Hello,

We build packaging machinery and want to add an extrusion blow moulding machine for the 1000 litre bottle that sits in a pallet cage (IBC). Our customers now buy these bottles in. We expect to sell 40 machines a year, and each may cost us at most 1.2 million euros to build.

The cage fixes the bottle: body 1160 x 960 x 1000 mm, centred DN150 filling neck with S165x7 thread, and an S60x6 outlet on a short side, 145 mm above the base. It needs two layers, so that the outside can be coloured, and wall thickness must be adjustable along the bottle. We want 20 bottles an hour at 22 kg of plastic each, trim included, and up to 28 kg each at a slower pace. One operator takes the bottles away at the front.

Allow 10.5 x 8 m of floor with the doors shut. Nothing may stand higher than 8 m at any setting, because the crane bridge passes there. That crane lifts 8 t and must be able to change the mould without anyone dismantling hot equipment. Users will also fit other moulds, down to 1250 mm thick overall.

Plants supply 400 V at 50 Hz, compressed air at up to 0.8 MPa and chilled water. The machine needs CE marking, with EN 422 for the machine and EN ISO 14122-3 for access.

Our works does heavy and light fabrication, sheet work, turning, boring, grinding and large milling, though helical milling stops at 2.5 m. We have regular suppliers for castings, forgings, extrusions, plastic mouldings, gears, heat treatment, coatings, hydraulics, pneumatics and controls.

Please send us a concept with your reasons, and tell us plainly where it falls short.

Regards,
Head of product planning

---

**What the bottle demands**

Polyethylene shrinks about 2%, so the cavity is 1184 mm wide and 1020 mm high in the parting plane. Air at the full plant pressure of 0.8 MPa pushes the halves apart with 1.184 x 1.020 m² x 0.8 MPa = 966 kN. Welding the ends of the plastic tube needs force on top, so I aim for 1800 kN.

Twenty bottles at 22 kg make 440 kg/h. The heaviest bottle needs 28 kg in one shot, about 37 L of melt at 0.76 kg/L.

**A tube this heavy cannot hang and wait**

Extruding the tube continuously is simpler. At 440 kg/h, though, 22 kg takes three minutes to emerge, and the first part sags and cools meanwhile. I store the melt in the head and push it out with a ring ram, 480 mm outside and 280 mm inside, over a 350 mm stroke. That gives 41.8 L, about 32 kg, in 10 s.

At 20 MPa of melt pressure the ram needs 2390 kN. A 560 mm oil cylinder round a 140 mm rod gives 2540 kN at 11 MPa.

A full shot takes 81 L of oil in 10 s, or 485 L/min. Sizing the pump for that would roughly double its motor for a few seconds of work per cycle. Two 160 L accumulators deliver 61 L instead: 200 L of gas x ((160/110)^(1/1.4) - 1). A 45 kW pump supplies the rest, which serves the cost aim.

**Two layers and a variable wall**

Two extruders of the same size feed two nested sleeves. Round each sleeve a channel falls away from its inlet to both sides, and melt spills from it into a 6 mm slit. The slit is shorter far from the inlet, which makes up for the pressure lost on the way round.

The core in the 450 mm die widens downward. Lowering it 33 mm opens the gap from shut to about 12 mm: 33 x 85/220 x cos 21°. A servo valve moves it during the shot, so the wall varies along the bottle.

Each screw is 120 mm in diameter with 3600 mm of flights, driven by 110 kW through a 20:1 reducer. Helical milling ends at 2.5 m, so each screw has two lengths, joined by a hexagon and a draw rod.

**A clamp that lets the bottle out**

The bottle leaves forwards, hanging from the flash above the mould. Four tie bars would be the usual choice, but the upper front one would lie across the path of that flash. I use two 160 mm bars on one diagonal, upper rear and lower front, which keeps their resultant on the clamp's axis.

One 380 mm cylinder gives π/4 x 380² x 16 MPa = 1814 kN. Each bar takes 907 kN; at the thread core, about 133 mm, that is 66 MPa. This load pulses with every bottle, so the threads' fatigue strength must be worked out before release.

Closing at 200 mm/s with the big cylinder alone would take 1360 L/min. Two 80 mm cylinders do the travelling on 120 L/min, while a prefill valve lets oil pass the main piston. Two racks on one pinion keep the mould centred under the head.

Each platen opens 610 mm. The hot bottle reaches 490 mm either side of centre and the guide pins stand out 55 mm, so 65 mm remain. The platens also close 90 mm further each, down to 1100 mm, for thinner moulds.

**Changing the mould under a hot head**

The head stands directly above the mould. Swinging it away would mean breaking hot melt joints. Instead, the clamp stands on a bed that shifts 1400 mm sideways, under an opening of 1600 x 2700 mm in the deck. The 1280 mm mould passes with 60 mm on its tighter side.

A steel mould would weigh 9 to 10 t, too much for the crane. Milled aluminium 5083 with steel back plates comes to about 5 t and cools faster. The welding edges are replaceable P20 tool steel inserts.

**A platform that rises**

Head and extruders share a deck that lifts 400 mm. Down, the die is 79 mm above the mould. Raised, it leaves 479 mm, enough for two gripper bars to run in and take the flash.

Hydraulic lifting cylinders would need synchronising and could settle. Six screw jacks on one line of shafts rise together. Their lead angle of 3.4° is below the friction angle of about 6°, so they hold without power.

The extruder motors lie beside the barrels. In line behind the gearboxes, with the same passage at the deck's end, they would lengthen the machine by 1.38 m to 10.8 m, over the limit. The hot barrel and pipe grow about 8 mm (3.24 m x 12e-6 x 200 K), so each gearbox skid slides on its runners.

**How it is made at 40 a year**

- Platens and yokes are sand-cast in ductile iron. Eighty platens a year pay for patterns, and ribs behind a 90 mm face cost little in a casting. The yokes are deeper in the middle, where bending peaks.
- Base, columns, bed and deck are welded from sawn sections and cut plate. Rail faces are milled after welding, because welding distorts them.
- Most round head parts are turned from forgings, rings and bar. The sleeves, ram and mandrel are nitrided against wear.
- Guard panels and cabinets are laser-cut and folded, which needs no special tooling.
- Rails, jacks, reducers, motors, pumps, valves, heaters and most controls are bought. Gripper, carriage and tube spreaders run on stock air cylinders, cheaper than servo axes.

**Keeping people out**

Fixed panels and three interlocked doors enclose the clamp. A light curtain spans the front opening, and a scanner watches the floor on both sides of it. Either one shuts the safety valves of the clamp and the shot.

**Order of assembly**

1. Level and anchor the base, then set the bed on its rails.
2. Fit the blowing unit, platens, yokes, tie bars and cylinders.
3. Clamp the mould in place.
4. Raise the columns, jacks and deck.
5. Lower the head through its seat and join the extruders.
6. Hang the take-out; add railings, stair, guards and cabinets; then pipe, wire and test.

**Check against the brief**

The model still lacks every change that this list requires before release.

- *Bottle body:* met if the plastic shrinks 2% as assumed (1184 mm x 0.98 = 1160 mm), which must be measured before the cavities are finished; about 1050 L to the brim.
- *Neck and outlet threads:* missed so far. Both cavities are plain cylinders of the threads' outer diameter. Before release they must be made narrower, and the threads cut out to that diameter.
- *Two layers, adjustable wall:* provided; evenness to be tested.
- *28 kg shot:* met by volume, about 32 kg.
- *20 bottles an hour:* to be tested. I estimate 500 kg/h from both screws, against 440 needed. At half of that each, neither layer can take more than 57% at full pace; for a thin coloured layer, the other screw must be shown to give more. The 180 s cycle, cooling included, has yet to be worked out.
- *One operator at the front:* missed so far. The gripper brings each bottle out there, but its neck hangs about 1.45 m above the floor and its rear end still lies inside the light curtain. Before release, a lift table must be added to take the bottle's weight before the jaws open, bring it out past the curtain and only then lower it, because the lower front tie bar lies close behind the bottle. The scanner's field has to be worked out anew round that table.
- *Floor:* met, 9.41 x 6.93 m of the 10.5 x 8 m, including the stair's feet; the lift table still to be added must fit in too.
- *Height:* met, 7.14 m of 8 m, at the loaders with the deck raised.
- *Mould change:* met for weight, about 5 t on an 8 t crane, and the head stays in place. The hook height is to be confirmed in each hall: with slings at 45°, lifting the mould over the raised railing takes the hook to about 7.5 m once that railing is 1100 mm high.
- *Moulds down to 1250 mm:* met, 1100 mm.
- *Plant supplies:* met for power and air pressure; the electrics are for 400 V at 50 Hz, and the clamp holds against 0.8 MPa with 1814 kN to 966 kN. Chilled water has its header and hoses, but the flow needed must be calculated before release.
- *EN 422 and CE:* to be assessed. The scanner's distance assumes a 0.35 s stop, which must be measured. The curtain does not stop the air-driven take-out, so its contact with the operator must be assessed too. Before release, the scanner must be made to halt its carriage and the lift table as well, while the jaws stay shut so that no bottle falls. The field, set for the clamp alone, must reach further forward for that.
- *EN ISO 14122-3:* missed. The railing's top is at 1031 mm, not 1100 mm; the kick plates are 75 mm high, not 100 mm, and the stair's landing has none; the stair climbs 4.03 m in one flight, where 4 m is the limit; and the crane opening has no fence or cover. Before release, a fixed railing must surround the opening, clear of the mould's path, and the oil hose that now crosses the front corner must be led round it; until then nobody may walk on the deck. Before release too, the railings of deck, opening and landings must reach 1100 mm, with their knee rails raised to suit, 100 mm kick plates must line deck, opening and landing, and a landing halfway must split the stair.
- *Cost:* not costed, so the limit of 1.2 million euros stays open until the parts list and the work are priced. The accumulators, single main clamp cylinder, castings, air axes and stock units serve it.

The price of storing the melt is a heavy head. At about 12 t it exceeds the hall crane, so erection needs separate lifting gear. Its eyes rise to 7.9 m as it goes in, so the bridge must be parked clear. It also needs long heating before the screws may turn: its hot part, about 8 t, takes nearly three hours at 80 kW (8000 kg x 0.5 kJ/kgK x 200 K), losses apart. The ram and mandrel have no heaters of their own and lag behind, so the full time must be measured.

design.py (build123d, millimetres) builds the pieces and their assembly, and ends with product, the parts list, where each made piece names the folder of its shop programs. Part 1 of 14:

FILE: design.py
"""Two-layer accumulator-head blow moulding machine for 1000 L IBC bottles.

The head's axis is x = y = 0."""
import functools
import math

from build123d import *


# ================================================================ Patterns

UP, DOWN, LEFT, RIGHT, FRONT, REAR = (0, 0, 1), (0, 0, -1), (-1, 0, 0), (1, 0, 0), (0, -1, 0), (0, 1, 0)
SIDES = (-1, 1)


def span(size):
    """A (from, to) pair as it is; a number as that size about zero."""
    return tuple(sorted(size)) if isinstance(size, tuple) else (-size / 2, size / 2)


def mid(pair):
    return (pair[0] + pair[1]) / 2


def long(pair):
    return abs(pair[1] - pair[0])


def grid(us, vs):
    return [(u, v) for u in us for v in vs]


def corners(u, v):
    return grid((-u, u), (-v, v))


def row(middle, pitch, count):
    return [middle + pitch * (k - (count - 1) / 2) for k in range(count)]


def polar(radius, angle):
    return radius * math.cos(math.radians(angle)), radius * math.sin(math.radians(angle))


def ring(radius, count):
    """Places on a bolt circle, straddling its centre lines."""
    return [polar(radius, (k + 0.5) * 360 / count) for k in range(count)]


# ================================================================ Sizes

# Metric screws: pitch, clearance hole, counterbore, socket head, key, hexagon's flats and height
METRIC = {5: (0.8, 5.5, 10, 8.5, 4, 8, 3.5), 6: (1, 6.6, 11, 10, 5, 10, 4), 8: (1.25, 9, 15, 13, 6, 13, 5.3), 10: (1.5, 11, 18, 16, 8, 16, 6.4),
          12: (1.75, 13.5, 20, 18, 10, 18, 7.5), 16: (2, 17.5, 26, 24, 14, 24, 10), 20: (2.5, 22, 33, 30, 17, 30, 12.5), 24: (3, 26, 40, 36, 19, 36, 15),
          30: (3.5, 33, 50, 45, 22, 46, 18.7), 36: (4, 39, 58, 54, 27, 55, 22.5)}
SCREW_NAMES = {"ISO4762": "Cap screw", "ISO4017": "Hex bolt", "ISO7380": "Button screw"}  # cap screws 12.9, the others 10.9; on what moves, screws and rod ends take thread locker
# Ports, ISO 228 and metric fine: major diameter, pitch, length, and the seat of the fitting
PORTS = {"G1/8": (9.728, 0.907, 9, 15), "G1/4": (13.157, 1.337, 13, 20), "G3/8": (16.662, 1.337, 13, 23), "G1/2": (20.955, 1.814, 16, 28), "G3/4": (26.441, 1.814, 18, 33), "G1": (33.249, 2.309, 20, 41),
         "G1 1/4": (41.91, 2.309, 22, 51), "G1 1/2": (47.803, 2.309, 24, 56), "G2": (59.614, 2.309, 26, 69), "G3": (87.884, 2.309, 26, 100), "M18x1.5": (18, 1.5, 14, 26), "M48x2": (48, 2, 22, 58)}
CORD_DEPTH, CORD_WIDTH = 0.8, 1.25  # an O-ring's groove, in cords, ISO 3601-2
SEAL_SECTION, SEAL_SQUEEZE, SEAL_GROOVE, SEAL_Z = (15, 15), 2, 15.2, 30  # piston seals, and their grooves from the piston's face
PLAY = 0.1  # comes off a shaft that slides or slips in its bore
TIGHT = 0.02  # of a press fit
PILOT_PLAY = 0.05  # of a ground pilot in its ground seat
WELD_PLAY = 0.2  # more, in the seats of a rod that lies in two welded cheeks

# Travels
PLATEN_IN, PLATEN_OUT = 90, 610  # each platen, from the closed mould: daylight 1100 to 2500
SHIFT_STROKE = 1400  # brings the mould under the platform's crane opening
LIFT_STROKE = 400
SHOT_STROKE, GAP_STROKE = 350, 33  # 42 L or 32 kg of melt; the die opens from shut, where it parts the parison, to a gap of 12
PIN_STROKE, JAW_STROKE = 250, 250
REACH_STROKE, DROP_STROKE = 1700, 200

# Base. H sections: width, height, web, flange; tubes: width, height, wall
BASE_X, BASE_Y, BASE_H, BASE_END_T = (-3368, 5040), 1560, 280, 20
BASE_BEAM, BEARER, BASE_TIE, BASE_CROSS = (450, BASE_H, 20, 25), (250, 260, 20, 30), (200, 200, 8), (250, 230, 8)
BASE_BEAM_Y = BASE_Y - BASE_BEAM[0] / 2
AIR_UNIT_AT, AIR_UNIT_FEET = (1900, 1515), grid((-30, 30), [0])  # on the rear beam, outside the guard
FLOOR_X = (3000, BASE_X[1])  # the plate under the power pack
TIE_XS, CROSS_XS = (-1200, 950), (3125, 4760)
STIFFENER_XS, ANCHOR_XS = (-2950, 980, 4760), (-3250, -3100, -1600, 800, 1150, 2850, 4600, 4920)
TRACK_Y = 790  # both pairs of rails

# Columns and platform lift
COLUMN_XS, COLUMN_Y, MID_COLUMN = (-3145, 4760), 1300, (1155, 1375)
COLUMN_W, COLUMN_D, COLUMN_CHEEK_T, COLUMN_TUBE = 400, 320, 20, (360, 280, 10)
COLUMN_PLATE_D, COLUMN_PLATE_T, COLUMN_TOP = 372, 30, 3100
GREASE_HOLE, GREASE_HOLE_Z, END_BRACE_X = 20, 3030, -3210
BRACE, BRACE_Z, BRACE_Y, END_BRACE, END_BRACE_Z = (130, 130, 6), 2835, 1335, (150, 150, 6), 2705
MOTOR_BEAM, MOTOR_BEAM_Z = (220, 200, 8), 2568  # its height suits a chain of 46 links
JACK_H, JACK_SCREW_D, JACK_LEAD, JACK_RATIO, WHEEL_D, JACK_COVER = 270, 140, 24, 8, 274, (250, 15)
WORM_OFFSET, WORM_Z, WORM_D, STUB_D, STUB_L = 150, 140, 48, 40, 70  # from the jack's axis and sole
LINE_Y, LINK_D, WHEEL_Z = 1695, 60, (-25, 75)
BEVEL_BOX, BEVEL_WALL, BEVEL_GEAR, BEVEL_NECK, BEVEL_FLANGE = 200, 20, (50, 75), 70, (100, 12)  # behind each rear jack; the mitre gears' least and greatest radius
LINK_COUPLING, LINK_HUB_L, LINK_GAP = 120, 65, 30  # diameter, each hub's length, and the room between stub and shaft
LIFT_MOTOR = dict(H=180, A=215, B=260, C=40, K=17.5, HA=35, D=LINK_D, E=100)
LIFT_MOTOR_Y, CHAIN_Y, CHAIN_PITCH, SPROCKET_TEETH, SPROCKET_HUB = 790, 860, 31.75, 21, (150, 65, 32)  # chain 20B
LIFT_PLATE, CHAIN_GUARD, CHAIN_GUARD_T, CHAIN_GUARD_Y = (300, 340, 25), (450, 200, 730), 3, 900

# Platform
DECK_X, DECK_Y, DECK_Z, DECK_T, DECK_END_T = (-3345, 5780), 2200, 3830, 6, 10
GIRDER, GIRDER_Y, JOIST, FASCIA = (200, 300, 12), 1450, (80, 160, 4), (60, 114, 4)
DECK_UNDER, FRAME_Y, FRAME_INSIDE = DECK_Z - DECK_T - GIRDER[1], GIRDER_Y + GIRDER[0] / 2, GIRDER_Y - GIRDER[0] / 2
HATCH_X = (-2300, -700)  # the crane opening
JOIST_BAYS = row(mid((MID_COLUMN[0], COLUMN_XS[1])), (COLUMN_XS[1] - MID_COLUMN[0]) / 3, 4)
DECK_BEAM_XS, JOIST_YS = (-2400, -600, 600, *JOIST_BAYS[1:-1]), row(0, 900, 2)
LARGE_GUSSET_XS, SMALL_GUSSET_XS = (-1885, -400, 2090, 4310), (-2620, -1090, 1215, 2840, 3590, 5085)
GUSSET_T, JACK_PAD_T, HEAD_HOLE = 15, 25, 960
GUSSET_HOLES = (22, 90, -110)  # a pair in the girder at each large gusset: diameter, pitch and height
LEAD_HOLE, LEAD_HOLE_AT = 60, (-300, 540)  # the head's thermocouples pass the deck here
RAIL_D, RAIL_WALL, KNEE_D, RAIL_H, KNEE_H, RAIL_BEND = 42, 3, 34, 1010, 495, 65
KICK_H, KICK_T = 75, 4
RAILING_Y = DECK_Y - KICK_T - RAIL_D / 2
SHORT_RAILING, LONG_RAILING, END_RAILING = (735, 5), (880, 6), (836, 5)  # post pitch and bays
RAILING_SPLIT_X, RAILING_GAP = 408, 60
STAIR_X, STAIR_Y, STEP, STEPS, FLIGHT_STEPS, LANDING_L = 200, (2360, 3110), 200, 20, 5, 1580  # the inner handrail passes the deck with 118 of room; the landing lies at half lift
LANDING_Y = (DECK_Y + 30, STAIR_Y[1] + 15)

# Clamp
CLAMP_Z, MOULD_HALF = 1915, 640
PLATEN_W, PLATEN_H, PLATEN_T, PLATEN_BOX, PLATEN_BACK, PLATEN_RIB = 1800, 1700, 90, 330, 400, 36
PLATEN_CELL, PLATEN_FOOT_X, PLATEN_BOSS_D, PLATEN_TAPS = (441, 410), (-200, 360), 440, grid(row(0, 280, 6), row(70, 280, 5))  # M24 for other moulds
PLATEN_EYE_YS, TIE_FILLET = (-441, 441), 3  # M36 lifting holes; the yokes are slung by their tie bar holes
BED_X, BED_Z, BED_GIRDER, BED_TIE = (-1800, 2950), (350, 550), (260, 200, 40, 38), (200, 120, 8)
BED_TIE_XS, BED_END_T, BED_PLATE_T = (-350, 350, 1720, BED_X[1] - BED_TIE[0] / 2), 40, 40  # the last tie backs the plate on which the shift cylinder pushes
CHANGE_OPENING, BUFFER, STOP_T, STOP_TIE_XS = 150, (125, 50), 60, (-3240, -2900)  # with the bed shifted, each platen opens so far: the seat pins are 55 long
BED_BLOCK_XS, PLATEN_BLOCK_XS = (-1200, 550, 2400), row(720, 240, 3)
SHIFT_RAIL_X, PLATEN_RAIL_X = (-2850, 2700), (-1700, 2950)
SHOE_Z, SHOE_Y, TOE_T, TOE_Y, FOOT_TOP = (640, 715), (690, 890), 30, 860, 880
TIE_BAR_D, TIE_END_D, TIE_BAR_AT, TIE_NUT = 160, 140, (1000, 925), (270, 110)  # from the clamp's axis: rear and up, front and down
YOKE_T, REAR_YOKE_X, YOKE_FOOT_L = 300, 2400, 400
YOKE_HALF = [(-1190, -920), (-980, -1120), (250, -195)]
YOKE_BELLY = (100, 350, 900)  # the front yoke is deeper in the middle: by how much, and half the length of its crown and of its foot
REAR_BELLY, YOKE_BOSS_D, YOKE_WELL = (120, 500, 1100), 860, (350, 100)  # so is the rear yoke, toward the mould; with the clamp open, the rod's flange lies in the well
PLATEN_REAR = MOULD_HALF + PLATEN_BACK
YOKE_BLOCK_X = REAR_YOKE_X + YOKE_T / 2
CLAMP_BORE, CLAMP_ROD, CLAMP_TUBE, CLAMP_FLANGE, CLAMP_BOLT_R = 380, 200, 460, 620, 268  # 1814 kN at 160 bar
GLAND_L, CLAMP_PISTON_L, CLAMP_STROKE, CLAMP_FLANGE_T, CLAMP_CORD = 200, 160, 2 * (PLATEN_IN + PLATEN_OUT), 80, 7
GLAND_COLLAR, GLAND_LAND, GLAND_NOSE_D, GLAND_CORD_Z, WIPER_Z, ROD_SEAL_Z, TRANSFER_Z = (420, 30), 95, 280, 55, 10, 40, 140
CAP_SPIGOT, CAP_T, CAP_BOSS, CAP_CORD_Z, CAP_GALLERY, CAP_PORT_Z = 40, 100, (440, 260), -25, (156, 225), 165
PREFILL_D, PREFILL_THREAD, PREFILL_PILOT_Z = 100, (160, 4), 110
FAST_AT = (310, 287)  # the two fast-closing cylinders lie on the tie bars' diagonal
MODULE, PINION_TEETH, RACK_Z, RACK_L, RACK_BACK = 6, 24, (640, 690), 1070, 130
PINION_X, PINION_R = (PLATEN_REAR + REAR_YOKE_X) / 2, MODULE * PINION_TEETH / 2
MANIFOLD, MANIFOLD_X, MANIFOLD_Z, MANIFOLD_BORES = (180, 80, 1125), 870, 1335, 90
VALVE_ZS, WATER_PIPE, WATER_PIPE_Z, WATER_PIPE_R, WATER_BORE, WATER_SOCKET = row(555, 71, 15), (54, 4), 2800, 110, 40, 30
WATER_BLOCK_H = 260

# Mould and bottle
MOULD_W, MOULD_H, MOULD_Z, MOULD_PLATE_T, MOULD_LIP = 1520, 1206, 1968, 60, 30
PINCH_T, PINCH_H, NECK_BOSS, MOULD_PINS = 60, 190, 130, corners(690, 250)
PINCH_W, PINCH_LAND, TOP_RELIEF, NECK_RELIEF, NECK_BOSS_R, PIN_RELIEF = 1300, 3, 6, 20, 20, 14  # the flash lies in the reliefs
MOULD_PANEL_X, MOULD_PANEL_ZS, MOULD_PANEL_DEEP, VENT_Y, VENT = (90, 520), ((77, 527), (-540, -63)), 20, 640, (12, 3)
PRY_RELIEF, INSERT_SOCKET, INSERT_SOCKETS = (25, 5), (22, 30), grid([35], (500, 570))
MOULD_PIN_D, MOULD_PIN_SEAT, MOULD_BUSH_D, SEAT_PIN_D, SEAT_PIN_YS, SEAT_PIN_Z = 40, 70, 54, 60, (-280, 280), -MOULD_H / 2 - 20
WATERWAY_DS, WATERWAY_AT, WATER_CHANNEL, WATER_PORT_X, MOULD_CORD, MOULD_CORD_AT = (22, 20), (645, 545), (26, 45), 550, 6, (680, 570, 40)
VENT_SLOT, VENT_SLOT_Y, VENT_SLOT_ZS, VENT_HOLES, VENT_HOLE = (80, 0.15), 540, row(0, 100, 9), grid([450], span(750)), ((12, 110), (1, 122))
BACK_SCREWS, INSERT_SCREW_Z, TOP_FEED_Y, TOP_FEED_D = grid(row(0, 360, 3), row(0, 450, 3)), 582, 600, 12
INSERT_POCKETS, INSERT_POCKET_DEEP, INSERT_CORD_OUT = {1: (2 * TOP_FEED_Y + 20, (535, 555)), -1: (170, (-558, -495))}, 28, 10  # water in the top and the neck inserts' backs
BOTTLE, BOTTLE_R, BOTTLE_WALL, NECK_D, NECK_PROUD, SHRINKAGE = (1160, 960, 1000), 110, 2.5, 165, 10, 0.02  # a 1000 L IBC's bottle: 1054 L to the brim; DN150 filling neck
NECK_WELL = (170, 238, 45, 40)  # half its width at the floor and at the rim, its depth and radius
OUTLET_D, OUTLET_PROUD, OUTLET_Z = 60, 30, 145  # S60x6
BOTTLE_AT = (-2410, -2160)

# Bottom blowing unit but for its tray
TRAY, TRAY_Z, TABLE, TABLE_Z = (1080, 1280, 95), 1140, (280, 900, 40), 960
BLOW_PIN_D, BLOW_PIN_TOP, SPREADER_Y, SPREADER_TOP = 150, 1285, 130, 1190  # raised, the pin fills the neck and sizes its bore
BLOW_GUIDES, TRAY_POSTS, TRAY_POST_D = grid([0], (-300, 300)), corners(210, 600), 30
BLOW_ROD_D, BLOW_ROD_L, SLEEVE_THREAD, SPREADER_ROD_D, BLOW_PORT_Z, BLOW_BORE = 40, 480, (64, 2), 20, 88, 32
BLOW_STEM, BLOW_ROD_PLAY, BAFFLE_Y, BAFFLE_BORE, BAFFLE_DEEP = (64, 58), 0.25, 48, 14, 205

# Head
DIE_Z, HOLDER_Z, HOLDER_FLANGE_Z, CHAMBER_Z, HEAD_SEAT_Z, FEED_Z = 2650, 2915, 3100, 3207, 3890, 3970
HEAD_PLATE_Z, SHOT_PLATE_Z, SHOT_COVER_Z, GAP_CAP_Z = (4560, 4710), (5140, 5240), (5980, 6130), (6340, 6410)
DIE_OD, DIE_LIP, DIE_GAP, DIE_THROAT, HOLDER_OD, HOLDER_FLANGE, HEAD_OD = 540, 450, 0.05, 330, 666, 836, 850  # shut, the lips just miss: the gap piston's stop takes the force
CHAMBER_BORE, FEED_BORE, SLEEVE_BORE, RAM_D, MANDREL_D, CORE_ROD_D = 510, 660, 580, 480, 280, 140
HEAD_PLATE_W, HEAD_POSTS, PUSH_RODS, PUSH_ROD_D = 980, corners(365, 365), ring(190, 4), 70
SHOT_OD, SHOT_BORE, SHOT_PISTON_L, GAP_BORE, GAP_PISTON_L = 760, 560, 200, 440, 95  # 20 MPa of melt takes 103 bar on the shot piston; the gap piston holds the core with 2190 kN
RAM_PLAY, SPIGOT_PLAY, ROD_ROOM = 0.6, 0.3, 0.5  # at 20 MPa the inner sleeve's bore closes by 0.4 and the mandrel's by 0.15; the core rod runs free of the steel plates
HEART_SECTION, HEART_FALL, HEART_POWER, CHOKE, SLEEVE_NOSES = (24, 70, 14), 0.34, 1.35, 6, (40, 140)  # each sleeve's channel: depth, height and radius; its fall in diameters; the slit below it
INLET_FACE, MELT_BORE, MELT_PIPE_D, BAND_T, HEAD_TIE = 410, 50, 150, 12, (36, 400)
INLET_SPIGOT = (90, 5)  # each adapter bears on the feed body with this spigot's face alone, at 110 MPa or more
DIE_SPIGOT, HOLDER_PILOT, FEED_PILOT, PILOT_H, MANDREL_SEAT = (430, 100), 660, 780, 6, 16
MELT_LAND, LAND_RELIEF = 30, 1  # feed body, die holder and die seal on a land round the melt's way; their other faces stand off
CENTRING_Z, CENTRING_ANGLES, CENTRING_SCREW, CENTRING_ROOM = 70, row(150, 90, 4), (20, 80), 30
SHOT_PILOT, HEAD_CORD, HEAD_CORD_Z, GAP_OD, TAIL_D = (590, 25), 5, 8, 580, 80
GAP_SPIGOTS, GAP_WELL, GAP_HUB_D, POST_D = (20, 45), (300, 22), 275, 120  # cover and cap enter the gap barrel; the piston's hub stops in the cover's well
HEAD_SEAL, HEAD_SEAL_Z, PUSH_GLAND = (7.5, 12.5), 30, (90, 2)  # ISO 5597 rod seal housing; the glands' thread
WELL, WELL_Z, BAND_SEAT = (5, 25), 40, 3  # a thermocouple's hole lies in the slit of each heater band

# Extruders: the point where each axis leaves its gearbox
SCREW_Z, EXTRUDER_AT = 4300, ((4000, -950), (4450, 0))
SCREW_D, SCREW_TURNS, BARREL_D, FEED_L, BARREL_END = 120, 30, 200, 800, 3750
SCREW_ROOTS, SCREW_LAND = (88, 89, 90.2, 91.6, 93.2, 95, 97, 99.1, 101.3, 103.6, 106), 12
SCREW_SPLIT, SCREW_JOINT = 1850, (66, 14, 110)  # flats, corner radius and length of the drive hexagon; no machine here cuts a longer channel, so two lengths on a draw rod
BUSH_D, BUSH_Z, BUSH_GROOVE, JACKET_D, JACKET_Z = 170, (150, 790), (10, 3), (198, 274, 306), (460, 735)
THROAT_X, THROAT_CUT, THRUST_FLANGE, MELT_FLANGE, FLANGE_T, BARREL_THREAD = -300, (110, 170, 20), (340, 40), 280, 50, (180, 4)
MOTOR_OFFSET, LAY_OFFSET, MOTOR_X, GEARBOX_L = 600, 350, -435, 420
COUPLING_X, COUPLING_FEET, COUPLING_GUARD_H, GUARD_GAP = MOTOR_X / 2, 560, 455, 4  # the guard comes so near to motor, gearbox and key
GEARBOX_FOOT = (70, 45)  # how far it stands out, and its height
GEAR_RADII = (45, 205, 65, 285)  # two stages, 20 to 1
BAND_XS, STAND_XS, COVER_X, COVER_W, COVER_R = row(-2050, 400, 6), (-3300, -1650), (-3480, -880), 400, 60
NOSE_BAND_Z, STAND_NOTCH = 3340, (220, 120)
SKID_X, SKID_Y, SKID_T, SKID_TUBE, SKID_RUNNER_YS = (-1250, 500), (-930, 370), 30, (125, 125, 16), (-150, 720)
SKID_SLOT, SKID_SLOT_XS = (40, 18, 9), (-1150, -200)  # the hot barrel pushes the skid back by 8
GEARBOX_PILOT, NOSE_PROUD, BUSH_TIGHT = (220, 6), 1, 4 * TIGHT
HOPPER_W, HOPPER_Z, HOPPER_T = 590, (200, 600, 950), 2  # above the screw's axis
LOADER_X, LOADER_YS, LOADER_D, LOADER_Z, LOADER_POST = 5900, (-930, 80), 140, (150, 6740), (89, 8)
CHUTE_ANGLE, CHUTE_Z, CHUTE_START, CHUTE_ENDS = 40, 6680, 480, (2620, 2200)

# Take-out
HANGER_W, HANGER_Y, DROP_POSTS, DROP_POST_D, DROP_POST_PLAY = 780, -1865, corners(280, 215), 50, 0.6  # the play takes up 1.6 mm a metre of tilt in the welded hanger
TAKE_Y, TAKE_W, TAKE_Z, TAKE_TUBE, SADDLE_Z = (-3690, -590), 760, 2955, (80, 130, 8), 3240
SADDLE_FOOT, SADDLE_TOP = (-2340, -1350), (-2155, -1470)
TAKE_RAIL_Y, CARRIAGE_Y, CARRIAGE_T = (-3330, -980), -3005, 20
HOOD, HOOD_Z, HOOD_CHAMFER = (860, 630, 310), 2605, 65
GRIP_Z, GRIP_D, GRIP_TIP_Y = 2740, 50, -1130
GRIP_GAP, GRIP_SHANK, JAW_SLIDE_X, JAW_SLIDE_Y = 8, 42, (-28, 72), (-140, 160)
GRIP_TOOTH, GRIP_PITCH, GRIP_TEETH = (62, 14), 40, 8  # over the bottle's axis, ring teeth mesh between those of the other bar and crimp the hot flash
JAW_RAIL_L, JAW_RAIL_Y, JAW_BLOCK_XS, JAW_ARM_T = 700, 210, (-95, -295), 30
GRIP_OPEN = (GRIP_GAP + GRIP_D) / 2 + JAW_STROKE
HANGER_T, HANGER_THREAD, HANGER_SLOT_X, ROD_SEAT, JAW_LINES_Y = 25, (72, 2), 325, 8, 140

# Guards and cabinets
GUARD_X, GUARD_Y, GUARD_H, GUARD_PANEL, GUARD_DOOR, GUARD_TUBE, GUARD_BAR = -3390, 1550, 2020, 868, 770, (40, 40, 4), (40, 40, 2.5)
SHEET_T, DOOR_GAP, DOOR_FOLD = 2, 3, 18
DOOR_SWINGS = {"control door": 198, "middle door": 170, "heating door": 170, "left drive door": 178, "right drive door": 206, "deck box door": 206, "rear guard door": 178, "front guard door": 178, "tank door": 178}
GUARD_SLOT, GUARD_SLOT_PITCH, GUARD_SLOT_ZS = (10, 42), 26.5, row(1600, 78, 9)
BAY_X, BAY_Y, BAY_GAP, BAY_COUNT = (MID_COLUMN[0] + COLUMN_W / 2, COLUMN_XS[1] - COLUMN_W / 2), COLUMN_Y + COLUMN_D / 2, 80, 4  # the guards from column to column; the lines pass under them
DOOR_LIP = (20, 3)  # of the middle door, behind the control door: width and play
CABINET_XS, CABINET_Y, PLINTH_H, CABINET_TOP, CABINET_H = ((955, 2985), (2988, 4815)), (-2630, -2040), 272, 2145, 2200
CABINET_DOOR_Z, FILTER_Z, FILTER_CUT, PLINTH_T, SCREEN_GLASS, BUTTON_HOLE = (320, 2040), 452, 177, 3, (261, 163), 22.3
DECK_BOX_X, DECK_BOX_Y, DECK_BOX_H = (1580, 2260), (-1500, -1245), 1135
CABLE_SLOT, ROOF_SLOT_AT, DECK_SLOT_AT, HOSE_SLOT_AT = (180, 80, 30), (3380, -2100), (3510, -2090), (2100, -570)
CABLE_ENTRY, CABLE_ENTRY_AT = (320, 44, 20), (500, 45)  # in each floor cabinet's back, under its mounting plate
DECK_ENTRY_Z, DECK_STRIP_Z, DECK_FEED_Z = 120, 330, 520  # in the deck box's back
DECK_STOP_Z, BASE_STUD_X = 1000, 4400  # the platform's stop button, in the deck box's side, and the base's earth
MOUNTING_PLATE = (1700, 40, 4)  # height, fold, thickness
EARTH_STUD, STUD_IN, STUD_DOWN, LUG_REACH, DOOR_LOOP_Z = (6, 20), 100, 380, 14, 720  # from each door's hinged edge, and below its middle
TOWER_AT = (CABINET_XS[0][0] - 45, -2120, 1990)
WALL_HOLE, WALL_HOLES, SUPPLY_SLOT, SUPPLY_AT = 130, grid([-2140], (600, 1420)), (360, 70, 10), (4560, -2280)  # between the cabinets, and in the drive cabinet's floor
FAN_CUT, FAN_Y, ROOF_FAN_XS, SIDE_FAN_Z = 292, -2400, (3800, 4250), 950  # with the door fans, 1400 m3/h take the inverters' 6 kW away at 12 K
ISOLATOR_Z, ISOLATOR_GEAR, ISOLATOR_SHAFT, ISOLATOR_HOLE = 1600, (100, 60), 12, 30  # the main switch is worked through the drive cabinet's right wall

# Switchgear: width, height, depth, terminals in a row, their bore
GEAR = {"Main breaker": (210, 275, 103, 3, 32), "Branch breaker": (140, 255, 110, 3, 20), "Screw inverter": (284, 600, 370, 3, 18), "Pump inverter": (203, 600, 295, 3, 18),
        "Heating contactor": (145, 210, 200, 3, 20), "Relay bank": (432, 160, 150, 9, 16), "Earth bar": (240, 20, 30, 8, 10), "Motor breaker": (53.4, 85, 73.5, 3, 7), "Control breaker": (35.6, 85, 73.5, 2, 7),
        "Motor starter": (45, 154, 135, 3, 8), "Lift starter": (90, 154, 135, 3, 8), "Control supply": (85, 125, 133.5, 4, 6), "PLC": (200, 100, 77.5, 14, 6),
        "Analogue module": (130, 100, 77.5, 10, 6), "Safety relay": (45, 100, 120, 4, 6)}
BUSBAR, BUSBAR_X, BUSBAR_ZS, BUSBAR_STAND, BUSBAR_SEAT = (40, 10), (3462, 4692), row(1940, 60, 3), 35, 15  # 850 A
SHROUD, SHROUD_Z = (long(BUSBAR_X) + 24, 135, 3), (1750, 2056)  # over the busbars and their taps: length, depth and wall
TOP_HAT, TOP_HAT_L, TOP_HAT_ZS = (35, 7.5, 1), 600, (950, 1350)  # rail to IEC 60715
DUCT, DUCT_PITCH, DUCT_X, TRUNK_X, LANES = (900, 60, 60), 25, 1600, 2100, (600, 750, 1150, 1550, 1980)  # the wires run level in lanes, and upright at TRUNK_X
DRIVER, DRIVER_CHANNELS, DRIVER_PITCH, DRIVER_Z = (230, 72, 1.6), 16, 12, 18  # the valves' driver board

# Oil
MAIN_TANK, MAIN_TANK_AT = (1300, 1000, 850), (3850, 680)  # 1000 L
VALVE_BLOCK, VALVE_BLOCK_AT, GALLERY_Z, PRESSURE_Y, RETURN_Y = (800, 160, 150), (-210, 320), 40, 8, -36
STATIONS = dict(zip(("drop", "blow pin", "shift", "fast", "clamp"), row(-10, 100, 5)))  # the NG10 valves along the block
SERVO_TANK, SERVO_TANK_AT, TANK_T, LID_T = (540, 500, 575), (-610, -1650), 5, 20
SERVO_COOLER, MAIN_COOLER, FILTER_DS, FILTER_INLET_Z = (440, 115, 90, 130), (640, 160, 110, 200), (120, 170), 85  # length, shell, height of the axis, feet
ACCUMULATOR_D, ACCUMULATOR_H, ACCUMULATOR_FOOT, SHOT_BLOCK = 226, 1930, (180, 90), (200, 160, 430)
SHOT_ACCUMULATOR_D, SHOT_ACCUMULATORS_AT = 406, grid([4810], (-930, -515))  # 160 L each
COLLAR_X, COLLAR_Y, COLLAR_Z = (4570, 5035), (COLUMN_D / 2 - COLUMN_Y, -290), (1460, 1480)  # the plate that holds them upright
PUMP_GUARD = (220, 4, 220)  # tube, wall and length
RISER_SLOT, RISER_SLOT_AT = (420, 90, 30), (4730, 1850)  # oil and water pass the rear walkway here

# Bought units, to their catalogue sizes
RAIL_65 = dict(name="ball 65", w=63, h=53, waist=46, pitch=150, head=26, sink=22, top=90, gap=15, block=126, long=200, steel=144, taps=(35, 38), tap=16, deep=20, screw=(16, 55), kg_m=21.2, kg=7)
RAIL_45 = dict(name="45", w=45, h=38, waist=33, pitch=105, head=20, sink=17, top=70, gap=9.5, block=86, long=140, steel=97, taps=(30, 30), tap=10, deep=17, screw=(12, 35), kg_m=10.4, kg=2.7)
RAIL_30 = dict(name="30", w=28, h=26, waist=20.5, pitch=80, head=14, sink=12, top=45, gap=6, block=60, long=97, steel=70, taps=(20, 20), tap=8, deep=10, screw=(8, 25), kg_m=4.5, kg=0.88)
SHIFT_CYLINDER = dict(name="hydraulic cylinder 100 x 56 x 1400, front flange, 160 bar, cushioned, with end switches 24 V", port="G3/4", side=FRONT, bore=100, rod=56, stroke=SHIFT_STROKE, tube=120, square=130, cap=70, piston=70, nose=65, end=(42, 2, 30), flange=(200, 130, 25), holes=(82, 48), screw=16, kg=(62, 34))
FAST_CYLINDER = dict(name="hydraulic cylinder 80 x 50 x 1400, front flange, 160 bar, cushioned, with position transducer 24 V", port="G3/4", side=RIGHT, twin=True, bore=80, rod=50, stroke=CLAMP_STROKE, tube=95, square=110, cap=60, piston=60, nose=REAR_YOKE_X + YOKE_T - PLATEN_REAR - 2 * PLATEN_OUT, end=(36, 2, 45), flange=(180, 115, 20), holes=(74.5, 41.5), screw=16, kg=(40, 32))
PIN_CYLINDER = dict(name="hydraulic cylinder 63 x 36 x 250, rear flange, 160 bar, with pilot check valve and end switches 24 V", port="G3/8", side=LEFT, bore=63, rod=36, stroke=PIN_STROKE, tube=76, square=90, cap=50, piston=45, nose=15, end=(27, 2, 25), flange=(145, 90, 16), rear=True, holes=(58.5, 32.5), screw=12, kg=(10, 4))
DROP_CYLINDER = dict(name="hydraulic cylinder 63 x 36 x 200, front flange, 160 bar, with load-holding valve and end switches 24 V", port="G1/4", side=RIGHT, bore=63, rod=36, stroke=DROP_STROKE, tube=76, square=90, cap=35, piston=35, nose=DECK_UNDER - 16 - SADDLE_Z, end=(27, 2, 25), flange=(145, 90, 16), holes=(58.5, 32.5), screw=12, kg=(9, 5))
AIR_CYLINDER = dict(name="round air cylinder 40 x 250, tail M32x2, 754 N at 6 bar, with speed controls and reed switches 24 V", port="G1/4", side=RIGHT, bore=40, rod=16, stroke=JAW_STROKE, tube=42, square=47, cap=30, piston=28, nose=26, end=(14, 1.5, 24), tail=(32, 2, 16), kg=(0.7, 0.5))
SCREW_MOTOR = dict(name="inverter-duty motor IEC 315S on feet, 110 kW, 1488 rpm, 400 V", H=315, A=508, B=406, C=216, K=28, HA=45, D=80, E=170, F=22, GA=85, AC=620, LB=1015, AD=530, box=320, eye=60)
PUMP_MOTOR = dict(name="inverter-duty motor IEC 225M on feet, 45 kW, 1480 rpm, 400 V", H=225, A=356, B=311, C=149, K=18.5, HA=28, D=60, E=140, F=18, GA=64, AC=445, LB=705, AD=335, box=210)
SERVO_MOTOR = dict(name="motor pump unit: IEC foot motor 132M, 7.5 kW, 1450 rpm, 400 V, with gear pump 16 cm3 and unloading valve 160 bar", H=132, A=216, B=178, C=89, K=12, HA=16, D=38, E=80, F=10, GA=41, AC=258, LB=425, AD=188, box=120)
PUMP_END, PUMP_PILOT = dict(D=44.45, E=60, F=11.11, GA=49.3), 152.4  # SAE D


# ================================================================ Materials and finishes

S235, S355, SHEET, C45, CRMO = "mild steel S235", "structural steel S355", "steel DC01", "steel C45", "alloy steel 42CrMo4"
NITRIDING, DIE_STEEL, DUCTILE, STAINLESS = "nitriding steel 41CrAlMo7", "tool steel P20", "ductile iron GJS-600", "stainless steel 304"
BLACK, CREAM, RED, RAIL_RED = "#141414 paint", "#d9d8b8 paint", "#c8141c paint", "#d8383a paint"
ORANGE, AMBER, YELLOW, WHITE = "#ff5f0a paint", "#f58a14 paint", "#f2b705 paint", "#e9ebf7 paint"
DARK, GREY, PALE, SLATE, NAVY = "#2b2e36 paint", "#6c6b74 paint", "#cfd5da paint", "#56647a paint", "#27324f paint"


# ================================================================ Features and stock shapes

ADD, CUT = Mode.ADD, Mode.SUBTRACT
HALF_TURN = Rot(0, 0, 180)
BOTH_WAYS = (Location(), HALF_TURN)


def point(along, w, u, v):
    """w along the axis; u and v are the other two of x, y, z in that order."""
    return Vector({"x": (w, u, v), "y": (u, w, v), "z": (u, v, w)}[along])


def aim(at, z_way, x_way=None):
    """The place at a point whose z, and x if given, point these ways."""
    z, x = Vector(z_way).normalized(), Vector(x_way or (REAR if abs(z_way[0]) > 0.5 else RIGHT))
    return Plane(origin=at, x_dir=x - z * x.dot(z), z_dir=z).location


def outline(along, w, points):
    """A flat face through (u, v) or (u, v, corner radius)."""
    spots, ends = [point(along, w, *p[:2]) for p in points], []
    for k, (p, here) in enumerate(zip(points, spots)):
        if len(p) == 2:
            ends.append((here, None, here))
            continue
        back, on = (spots[k - 1] - here).normalized(), (spots[(k + 1) % len(spots)] - here).normalized()
        half = math.acos(back.dot(on)) / 2
        leg = p[2] / math.tan(half)
        ends.append((here + back * leg, here + (back + on).normalized() * (p[2] / math.sin(half) - p[2]), here + on * leg))
    edges = []
    for (first, crown, last), following in zip(ends, ends[1:] + ends[:1]):
        if crown is not None:
            edges.append(Edge.make_three_point_arc(first, crown, last))
        if (following[0] - last).length > 1e-6:
            edges.append(Edge.make_line(last, following[0]))
    return Face(Wire(edges))


def rectangle(u, v, radius=0):
    (u0, u1), (v0, v1) = span(u), span(v)
    return [(*p, radius) if radius else p for p in ((u0, v0), (u1, v0), (u1, v1), (u0, v1))]


def block(x, y, z, mode=ADD):
    x, y, z = span(x), span(y), span(z)
    with Locations((mid(x), mid(y), mid(z))):
        Box(long(x), long(y), long(z), mode=mode)


def prism(along, reach, points, mode=ADD, at=((0, 0),)):
    """An outline extruded along an axis, once at each place."""
    face = outline(along, span(reach)[0], points)
    extrude([face.translate(point(along, 0, *p)) for p in at], amount=long(span(reach)), dir=point(along, 1, 0, 0), mode=mode)


def rounds(along, reach, d, at=((0, 0),), mode=ADD):
    """Cylinders along an axis."""
    with Locations(*[aim(point(along, mid(span(reach)), *p), tuple(point(along, 1, 0, 0))) for p in at]):
        Cylinder(d / 2, long(span(reach)), mode=mode)


def bores(along, reach, d, at=((0, 0),)):
    rounds(along, reach, d, at, CUT)


def perforate(along, reach, slot, us, vs):
    """A field of slots through a sheet."""
    u, v = (size + 2 for size in slot[2])
    field, level = rectangle((us[0] - u, us[-1] + u), (vs[0] - v, vs[-1] + v)), span(reach)[0]
    slots = [outline(along, level, slot).outer_wire().translate(point(along, 0, *at)) for at in grid(us, vs)]
    prism(along, reach, field, CUT)
    extrude(Face(outline(along, level, field).outer_wire(), slots), amount=long(span(reach)), dir=point(along, 1, 0, 0))


def turned(profile, mode=ADD):
    """A section of (diameter, z) revolved about z."""
    revolve(outline("y", 0, [(p[0] / 2, *p[1:]) for p in profile]), Axis.Z, mode=mode)


def stepped(*steps, bore=0):
    """A shaft or sleeve about z from (diameter, from, to) steps, lowest first."""
    turned([(bore, steps[0][1]), *[(d, z) for d, *ends in steps for z in ends], (bore, steps[-1][2])])


def folded(along, reach, path, t, radius=None):
    """Sheet folded square along a path, to the path's left; the inside radius is one thickness unless given."""
    ways = [Vector(b[0] - a[0], b[1] - a[1]).normalized() for a, b in zip(path, path[1:])]
    near, far, r = [], [], radius or t
    for p, a, b in zip(path, [None] + ways, ways + [None]):
        shift = sum((Vector(-w.Y, w.X) * t for w in (a, b) if w is not None), Vector())
        radii = [(), ()] if a is None or b is None else [(r + t,), (r,)] if a.cross(b).Z > 0 else [(r,), (r + t,)]
        near.append((*p, *radii[0]))
        far.append((p[0] + shift.X, p[1] + shift.Y, *radii[1]))
    prism(along, reach, near + far[::-1])


def channel(along, reach, width, depth, t, radius=None):
    folded(along, reach, [(-width / 2, depth), (-width / 2, 0), (width / 2, 0), (width / 2, depth)], t, radius)


def tray(w, h, depth, t):
    """A sheet on z = 0 with four edges folded up."""
    channel("y", h - 4 * t - 1, w, depth, t)
    channel("x", w - 4 * t - 1, h, depth, t)


def box_tube(along, length, w, h, wall):
    prism(along, length, rectangle(w, h, 1.5 * wall))
    prism(along, length, rectangle(w - 2 * wall, h - 2 * wall, wall / 2), CUT)


def h_beam(length, w, h, web, flange):
    """An H section along x that stands on z = 0."""
    block(length, w, (0, h))
    for side in SIDES:
        block(length, (side * web / 2, side * w / 2), (flange, h - flange), CUT)


def bent_tube(points, d, wall, radius):
    """A tube bent through points of the xz plane."""
    face = outline("y", 0, [points[0], *[(*p, radius) for p in points[1:-1]], points[-1]])
    start, end = point("y", 0, *points[0]), point("y", 0, *points[-1])
    path = Wire([e for e in face.edges() if (e.center() - (start + end) / 2).length > 1e-3])
    across = Plane(start, x_dir=REAR, z_dir=point("y", 0, *points[1]) - start)
    sweep(Face(Wire.make_circle(d / 2, across), [Wire.make_circle(d / 2 - wall, across)]), path)


def hexagon(flats):
    return [polar(flats / math.sqrt(3), 60 * k) for k in range(6)]


def broken(profile, *edges):
    """A turned section with the corners (diameter, z, size) chamfered at 45 degrees."""
    sizes, section = {(d, z): size for d, z, size in edges}, []
    for before, here, after in zip(profile[-1:] + profile, profile, profile[1:] + profile[:1]):
        if here not in sizes:
            section.append(here)
            continue
        for other in (before, after):
            share = sizes[here] / math.hypot((other[0] - here[0]) / 2, other[1] - here[1])
            section.append((here[0] + share * (other[0] - here[0]), here[1] + share * (other[1] - here[1])))
    return section


def threaded_end(d, pitch, tip, shoulder, *radius):
    """The section of an outside thread, from its chamfered tip to the relief at its shoulder, which is rounded where the load pulses."""
    way, root, relief = math.copysign(1, shoulder - tip), d - 1.5 * pitch, 2 * pitch
    return [(root, tip), (d, tip + way * 0.75 * pitch), (d, shoulder - way * relief), (root, shoulder - way * relief, *radius), (root, shoulder, *radius)]


def spanner_holes(outside, z, d, depth):
    for side in SIDES:
        bores("x", (side * outside / 2, side * (outside / 2 - depth)), d, [(0, z)])


# ================================================================ Parts list and screwed joints

PIECES, PLACES, BODY_OF, MAKERS, SCREWED, KITS = {}, {}, {}, {}, {}, {}


def made(material, finish, **more):
    return {"material": material, "finish": finish, **more}


def bought(what, material, finish, kg, **more):
    return {"bought": what, "material": material, "finish": finish, "grams": round(kg * 1000), **more}


def thread(d, start, end, pitch=None, male=False):
    """A thread between two points, or two heights on the z axis."""
    start, end = (list(p) if isinstance(p, tuple) else [0, 0, p] for p in (start, end))
    return {"male": male, "d": d, "pitch": pitch or METRIC[d][0], "from": start, "to": end}


def end_thread(d, pitch, tip, shoulder):
    return thread(d, tip, shoulder - math.copysign(2 * pitch, shoulder - tip), pitch, True)


def stud(size, length=None):
    """The thread by which a bought fitting screws into its port, down from z = 0."""
    return thread(PORTS[size][0], 0, -(length or PORTS[size][2] - 2), PORTS[size][1], True)


def passage(at, way, *steps):
    """A drilling from its mouth: (diameter, depth) steps."""
    return dict(at=at, way=way, steps=steps)


def port(size, at, way, *steps, sunk=0, through=None):
    """A tapped port and the drilling behind it. sunk: the depth of a spot face on a round body; through: the thickness of a plate."""
    d, pitch, length, seat = PORTS[size]
    end = through or sunk + length
    mouth = [*([(seat, sunk)] if sunk else []), (d, end), *([] if through else [(round(2 * (d - pitch)) / 2, end + math.ceil(2 * pitch))])]
    return dict(passage(at, way, *mouth, *steps), thread=thread(d, *(tuple(Vector(at) + Vector(way) * z) for z in (sunk, end)), pitch))


def mouth(drilling):
    """The place of a port, with z out of it."""
    return aim(drilling["at"], tuple(-Vector(drilling["way"])))


def tapped(drillings):
    return [one["thread"] for one in drillings.values() if "thread" in one]


def drilled(drillings):
    tools = []
    for one in drillings.values():
        depths = [0, *(depth for _, depth in one["steps"])]
        section = [(0, 0), *((d / 2, z) for (d, end), start in zip(one["steps"], depths) for z in (start, end)), (0, depths[-1])]
        tools.append(aim(one["at"], one["way"]) * Solid.revolve(outline("y", 0, section), 360, Axis.Z))
    add(tools, mode=CUT)


def enter(name, body, places):
    """Adds copies of a piece. Several bodies share them evenly, in turn."""
    first, bodies = len(PLACES.setdefault(name, [])), [body] if isinstance(body, str) else body
    PLACES[name] += places
    names = [f"{name}-{first + k + 1}" for k in range(len(places))]
    BODY_OF.update({copy: bodies[k * len(bodies) // len(names)] for k, copy in enumerate(names)})
    return names


def place_of(copy):
    name, k = copy.rsplit("-", 1)
    return PLACES[name][int(k) - 1]


def kind_of(copy):
    return copy.rsplit("-", 1)[0]


def copies(name):
    """Of a piece or a screwed joint; a copy's own name or a list of copies stands for itself."""
    if not isinstance(name, str):
        return [copy for one in name for copy in copies(one)]
    if name in SCREWED:
        return SCREWED[name]["copies"]
    return [f"{name}-{k + 1}" for k in range(len(PLACES[name]))] if name in PLACES else [name]


def piece(name, entry, body, places):
    """Enters the piece that the function below it makes: what it is, what it moves with, and where its copies stand."""
    def listed(maker):
        PIECES[name] = entry if "bought" in entry else {"folder": maker.__name__[5:], **entry}
        enter(name, body, places)
        MAKERS[name] = functools.cache(maker)
        return MAKERS[name]
    return listed


def screws(joint, size, grip, through, into, body, places, sink=0, head="ISO4762", special=None, own=False):
    """Enters a screwed joint. Each place is where a head bears, with z out of the work; sink is the counterbore's depth; special names a bolt that is made; own: they are a bought unit's own screws."""
    d, length = size
    name = special or f"{SCREW_NAMES[head]} M{d}x{length}"
    if not own:
        PIECES.setdefault(name, {"bought": f"{head} M{d}x{length}", "finish": "blackened steel"})
        MAKERS.setdefault(name, functools.partial(make_screw, head, d, length))
    SCREWED[joint] = dict(d=d, length=length, grip=grip, sink=sink, through=through, into=into, places=places, copies=[] if own else enter(name, body, places))


def kit_screws(units, size, grip, into, places, head="ISO4762"):
    """Enters the screws of bought units' fixing kits. The units' copies share the places evenly, in turn."""
    (d, length), share = size, len(places) // len(copies(units))
    screws(f"{units[0].lower()} kit", size, grip, [], [into], None, places, own=True)
    for k, name in enumerate(units):
        seats_of_heads = [PLACES[name][0].inverse() * at for at in places[k * share:(k + 1) * share]]
        KITS[name] = (head, d, length), seats_of_heads
        shanks = [thread(d, *(tuple((at * Pos(0, 0, -z)).position) for z in (grip, length)), male=True) for at in seats_of_heads]
        PIECES[name] = {**PIECES[name], "threads": PIECES[name].get("threads", []) + shanks}


def with_kit(name, case):
    size, places = KITS[name]
    screw = make_screw(*size)
    with BuildPart() as unit:
        add(case)
        add([at * screw for at in places])
    return unit.part


def facing(way, level, spots, frames=(Location(),)):
    """Places on a face that looks this way, at that level along its axis, repeated in each frame."""
    along = "xyz"[[abs(w) for w in way].index(1)]
    return [frame * aim(point(along, level, *spot), way) for frame in frames for spot in spots]


def screw_holes(part, name):
    """Cuts the counterbores, clearance holes and tapped holes of every screwed joint of this piece."""
    back, room, tools = PLACES[name][0].inverse(), part.part.bounding_box(), []
    for joint in SCREWED.values():
        d, grip, sink, tip = joint["d"], joint["grip"], joint["sink"], -joint["length"]
        pitch, clear, counterbore = METRIC[d][:3]
        if name in joint["through"]:
            section = [(0, -grip), (clear, -grip), (clear, 0), *([(counterbore, 0), (counterbore, sink)] if sink else []), (0, sink)]
        elif name in joint["into"]:
            section = [(0, tip - 4 * pitch), (d - pitch, tip - 4 * pitch), (d - pitch, tip - 2 * pitch), (d, tip - 2 * pitch), (d, 2 - grip), (0, 2 - grip)]
        else:
            continue
        tool = Solid.revolve(outline("y", 0, [(across / 2, z) for across, z in section]), 360, Axis.Z)
        for place in joint["places"]:
            probes = [(back * place * Pos(0, 0, z)).position for z in (-0.5, -grip / 2, 0.5 - grip, -grip - 0.5)]
            if any(all(lo <= v <= hi for lo, v, hi in zip(room.min, probe, room.max)) for probe in probes):
                tools.append(back * place * tool)
    add(tools, mode=CUT)


@functools.cache
def make_screw(head, d, length):
    across, key, flats, high = METRIC[d][3:]
    with BuildPart() as screw:
        if head == "ISO4017":
            rounds("z", (-length, 0), d)
            prism("z", (0, high), hexagon(flats))
        elif head == "ISO7380":
            turned([(0, -length), (d, -length), (d, 0), (1.75 * d, 0), (1.75 * d, 0.1 * d), (1.35 * d, 0.4 * d), (0.8 * d, 0.55 * d), (0, 0.55 * d)])
            prism("z", (0.2 * d, d), hexagon(0.625 * d), CUT)
        else:
            stepped((d, -length, 0), (across, 0, d))
            prism("z", (0.45 * d, d), hexagon(key), CUT)
    return screw.part


# ================================================================ Bought units that come in several sizes

def rail_section(size, length, play, mode):
    w, waist, h = size["w"] / 2 + play, size["waist"] / 2 + play, size["h"]
    half = [(w, 0), (w, 0.45 * h), (waist, 0.58 * h), (waist, 0.68 * h), (w, 0.8 * h), (w, h + play)]
    prism("x", length, half + [(-y, z) for y, z in half[::-1]], mode)


def rail_holes(size, length):
    return grid(row(0, size["pitch"], int(length // size["pitch"])), [0])


def rail_screws(joint, size, into, body, runs):
    """Each run is a length of rail and its places. Every hole takes a screw."""
    grip = size["h"] - size["sink"]
    screws(joint, size["screw"], grip, [], [into], body, [at for length, rails in runs for at in facing(UP, grip, rail_holes(size, length), rails)], own=True)


def profile_rail(size, length):
    (d, screw), grip, spots = size["screw"], size["h"] - size["sink"], rail_holes(size, length)
    with BuildPart() as rail:
        rail_section(size, length, 0, ADD)
        bores("z", (grip, size["h"]), size["head"], spots)
        own_screws(d, spots, grip, screw - grip)
    return rail.part


def rail_block(size):
    with BuildPart() as carriage:
        block(size["steel"], size["block"], (size["gap"], size["top"]))
        block(size["long"], size["block"] - 4, (size["gap"], size["top"] - 4))  # end caps with their wipers
        rounds("x", (0, size["long"] / 2 + 12), 8, [(0, size["top"] - 10)])  # grease nipple
        rail_section(size, size["long"], 0.1, CUT)
        bores("z", (size["top"] - size["deep"], size["top"]), size["tap"], corners(*size["taps"]))
    return carriage.part


def rail_unit(size, length=0):
    what = f"profile rail and carriage {size['name']}, standard"
    if length:
        d, screw = size["screw"]
        return bought(what, "bearing steel", "ground steel", size["kg_m"] * length / 1000, threads=own_threads(d, rail_holes(size, length), screw - size["h"] + size["sink"]))
    taps = [thread(size["tap"], (x, y, size["top"]), (x, y, size["top"] - size["deep"])) for x, y in corners(*size["taps"])]
    return bought(what, "bearing steel", "steel", size["kg"], threads=taps)


def cylinder_length(size):
    return 2 * size["cap"] + size["piston"] + size["stroke"]


def cylinder_ports(size):
    """The hose nipples that drive the rod out and in; a twin cylinder has a second pair opposite. The sensor's socket lies between them."""
    reach, bore, rear = size["square"] / 2 + PORTS[size["port"]][2], PORTS[size["port"]][0] // 2, -cylinder_length(size)
    levels = {"out": rear + size["cap"] - bore, "in": bore - size["cap"]}
    sides = {"": Vector(size["side"]), **({" twin": -Vector(size["side"])} if size.get("twin") else {})}
    ports = {name + which: passage(tuple(side * reach + Vector(0, 0, z)), tuple(-side), (bore, reach - size["rod"] / 2 - 3)) for which, side in sides.items() for name, z in levels.items()}
    return {**ports, "sensor": passage(tuple(sides[""] * reach + Vector(0, 0, rear + size["cap"] + 30)), tuple(-sides[""]), (8, 8))}

def cylinder_case(size):
    """The front face lies on z = 0 and the rod points to +z."""
    back, cap, ports = -cylinder_length(size), size["cap"], cylinder_ports(size)
    with BuildPart() as case:
        rounds("z", (back, 0), size["tube"])
        for end in ((-cap, 0), (back, back + cap)):
            prism("z", end, rectangle(size["square"], size["square"], 5 if "flange" in size else size["square"] / 2))
        with Locations(*[aim(one["at"], one["way"]) for one in ports.values()]):
            Cylinder(PORTS[size["port"]][0] // 2, PORTS[size["port"]][2] + size["square"] / 4, align=(Align.CENTER, Align.CENTER, Align.MIN))
        if "flange" in size:
            seat = (back, back + size["flange"][2]) if size.get("rear") else (-size["flange"][2], 0)
            block(*size["flange"][:2], seat)
            bores("z", seat, METRIC[size["screw"]][1], corners(*size["holes"]))
        else:
            rounds("z", (back - size["tail"][2], back), size["tail"][0])
        bores("z", (back + cap, -cap), size["bore"])
        bores("z", (ports["out"]["at"][2], ports["in"]["at"][2]), size["rod"] + 16)  # cushion chambers
        bores("z", (-cap, 0), size["rod"] + 0.1)
        drilled(ports)
    return case.part


def cylinder_rod(size):
    """Drawn fully in."""
    neck = -size["cap"] - size["stroke"]
    with BuildPart() as rod:
        stepped((size["bore"] - 0.1, neck - size["piston"], neck), (size["rod"], neck, size["nose"]), (size["end"][0], size["nose"], size["nose"] + size["end"][2]))
    return rod.part


def cylinder_unit(size, rod=False):
    if rod:
        d, pitch, length = size["end"]
        return bought(size["name"], C45, "chrome", size["kg"][1], threads=[thread(d, size["nose"], size["nose"] + length, pitch, True)])
    if "flange" in size:
        return bought(size["name"], S355, DARK, size["kg"][0])
    back = -cylinder_length(size)
    return bought(size["name"], "aluminium", "anodised aluminium", size["kg"][0], threads=[thread(size["tail"][0], back, back - size["tail"][2], size["tail"][1], True)])


def rod_thread(size, start, end):
    """The thread that takes a cylinder's rod."""
    return thread(size["end"][0], start, end, size["end"][1])


def rod_seat(size, at, way):
    d, pitch, length = size["end"]
    return {"rod": dict(passage(at, way, (d, length + 2 * pitch), (d - pitch, length + 4 * pitch)), thread=rod_thread(size, at, tuple(Vector(at) + Vector(way) * (length + 2 * pitch))))}


def motor_feet(size):
    return grid((-size["C"], -size["C"] - size["B"]), span(size["A"]))


def motor_gland(size, side=-1):
    """Where the cable enters the terminal box, on that side of the axis."""
    return passage((-0.14 * size["AC"] - 0.55 * size["box"], side * (size["box"] / 2 - 8), size["AD"] - 0.14 * size["AC"]), (0, -side, 0))


def motor_case(size):
    """IEC 60072 form B3. The axis is x, the shaft's shoulder lies at x = 0."""
    d, back, h = size["AC"], -size["LB"], size["H"]
    front, cowl, box_x = -0.14 * d, back + 0.5 * d, -0.14 * d - 0.55 * size["box"]
    feet = (-size["C"] - size["B"] - 1.5 * size["K"], -size["C"] + 1.5 * size["K"])
    with BuildPart() as case:
        revolve(outline("z", 0, [(back, 0), (back, d / 2, 0.12 * d), (cowl, d / 2), (cowl, 0.44 * d), (front, 0.44 * d), (front, 0.47 * d), (-0.05 * d, 0.47 * d, 0.04 * d), (-0.05 * d, 0.2 * d), (-1, 0.2 * d), (-1, 0)]), Axis.X)
        prism("x", (cowl, front), [polar(r * d, a + da) for a in range(-20, 201, 10) for r, da in ((0.43, -2), (0.495, -0.8), (0.495, 0.8), (0.43, 2))])  # cooling fins
        for side in SIDES:
            block(feet, (side * 0.26 * d, side * (size["A"] / 2 + 1.4 * size["K"])), (-h, size["HA"] - h))
            block(feet, (side * 0.26 * d, side * 0.34 * d), (-h, -0.25 * d))
        prism("z", (0.4 * d, size["AD"] - 0.04 * d), rectangle(size["box"] - 16, size["box"] - 16, 12), at=[(box_x, 0)])  # terminal box and its lid
        prism("z", (size["AD"] - 0.04 * d, size["AD"]), rectangle(size["box"], size["box"], 16), at=[(box_x, 0)])
        if size.get("eye"):  # for lifting, DIN 580
            eye, x = size["eye"], cowl + size["eye"]
            rounds("z", (0.43 * d, 0.51 * d), eye, [(x, 0)])
            with Locations(aim((x, 0, 0.51 * d + 0.65 * eye), REAR)):
                Torus(0.7 * eye, 0.2 * eye)
        for r in (0.08, 0.15, 0.22, 0.29):  # air grille
            revolve(outline("z", 0, rectangle((back, back + 0.02 * d), (r * d, (r + 0.05) * d))), Axis.X, mode=CUT)
        bores("z", (-h, size["HA"] - h), size["K"], motor_feet(size))
        bores("x", (cowl - 20, 0), size["D"] + 0.1)
        bores("x", (cowl, front), 0.4 * d + 1)
    return case.part


def keyed_end(size, start, mode=ADD):
    """A shaft end along x with its DIN 6885 key on top, or the bore that takes it."""
    d, end = size["D"], start + size["E"]
    rounds("x", (start, end), d, mode=mode)
    block((start + 5, end - 5) if mode == ADD else (start, end), size["F"], (0, size["GA"] - d / 2), mode)


def motor_shaft(size):
    front, cowl = -0.14 * size["AC"], 0.5 * size["AC"] - size["LB"]
    with BuildPart() as shaft:
        rounds("x", (cowl - 19, 0), size["D"])
        rounds("x", (cowl + 0.1, front - 0.1), 0.4 * size["AC"])
        keyed_end(size, 0)
    return shaft.part


def band(d, width):
    """About z from z = 0, with its terminal box at +x."""
    rounds("z", (0, width), d + 2 * BAND_T)
    block((d / 2, d / 2 + BAND_T + 35), 45, (width / 2 - 22.5, width / 2 + 22.5))
    block((-d / 2 - BAND_T - 14, -d / 2), 40, (10, width - 10))  # clamping lugs
    bores("z", (0, width), d)
    block((-d, 0), 6, (0, width), CUT)
    rounds("y", 60, 8, grid([-d / 2 - BAND_T - 7], (25, width - 25)))  # clamp screws
    drilled({"lead": band_ports(d, width)["lead"]})


def band_ports(d, width):
    return {"lead": passage((d / 2 + BAND_T + 35, 0, width / 2), LEFT, (10, 10)), "thermocouple": passage((WELL[1] - d / 2, 0, WELL_Z), RIGHT)}


def band_heater(d, width):
    with BuildPart() as heater:
        band(d, width)
    return heater.part


def band_unit(d, width, watts, more="", kg=0):
    return bought(f"ceramic heater band with screw clamp, {d} x {width}, {watts} W, 400 V, with thermocouple and thermal cut-out{more}", "stainless steel sheath, ceramic", "stainless", round(d * width / 8250 + kg, 1))


def piston_seal(bore):
    root, crest, width = bore - 2 * SEAL_SECTION[0], bore + 2 * SEAL_SQUEEZE, SEAL_SECTION[1]
    with BuildPart() as seal:
        turned([(root, 5), (root + 10, 0), (bore - 12, 0), (crest, 6), (crest, width - 6), (bore - 12, width), (root + 10, width), (root, width - 5)])
    return seal.part


def seal_groove(bore):
    turned(rectangle((bore - 2 * SEAL_SECTION[0], bore), (SEAL_Z, SEAL_Z + SEAL_GROOVE)), CUT)
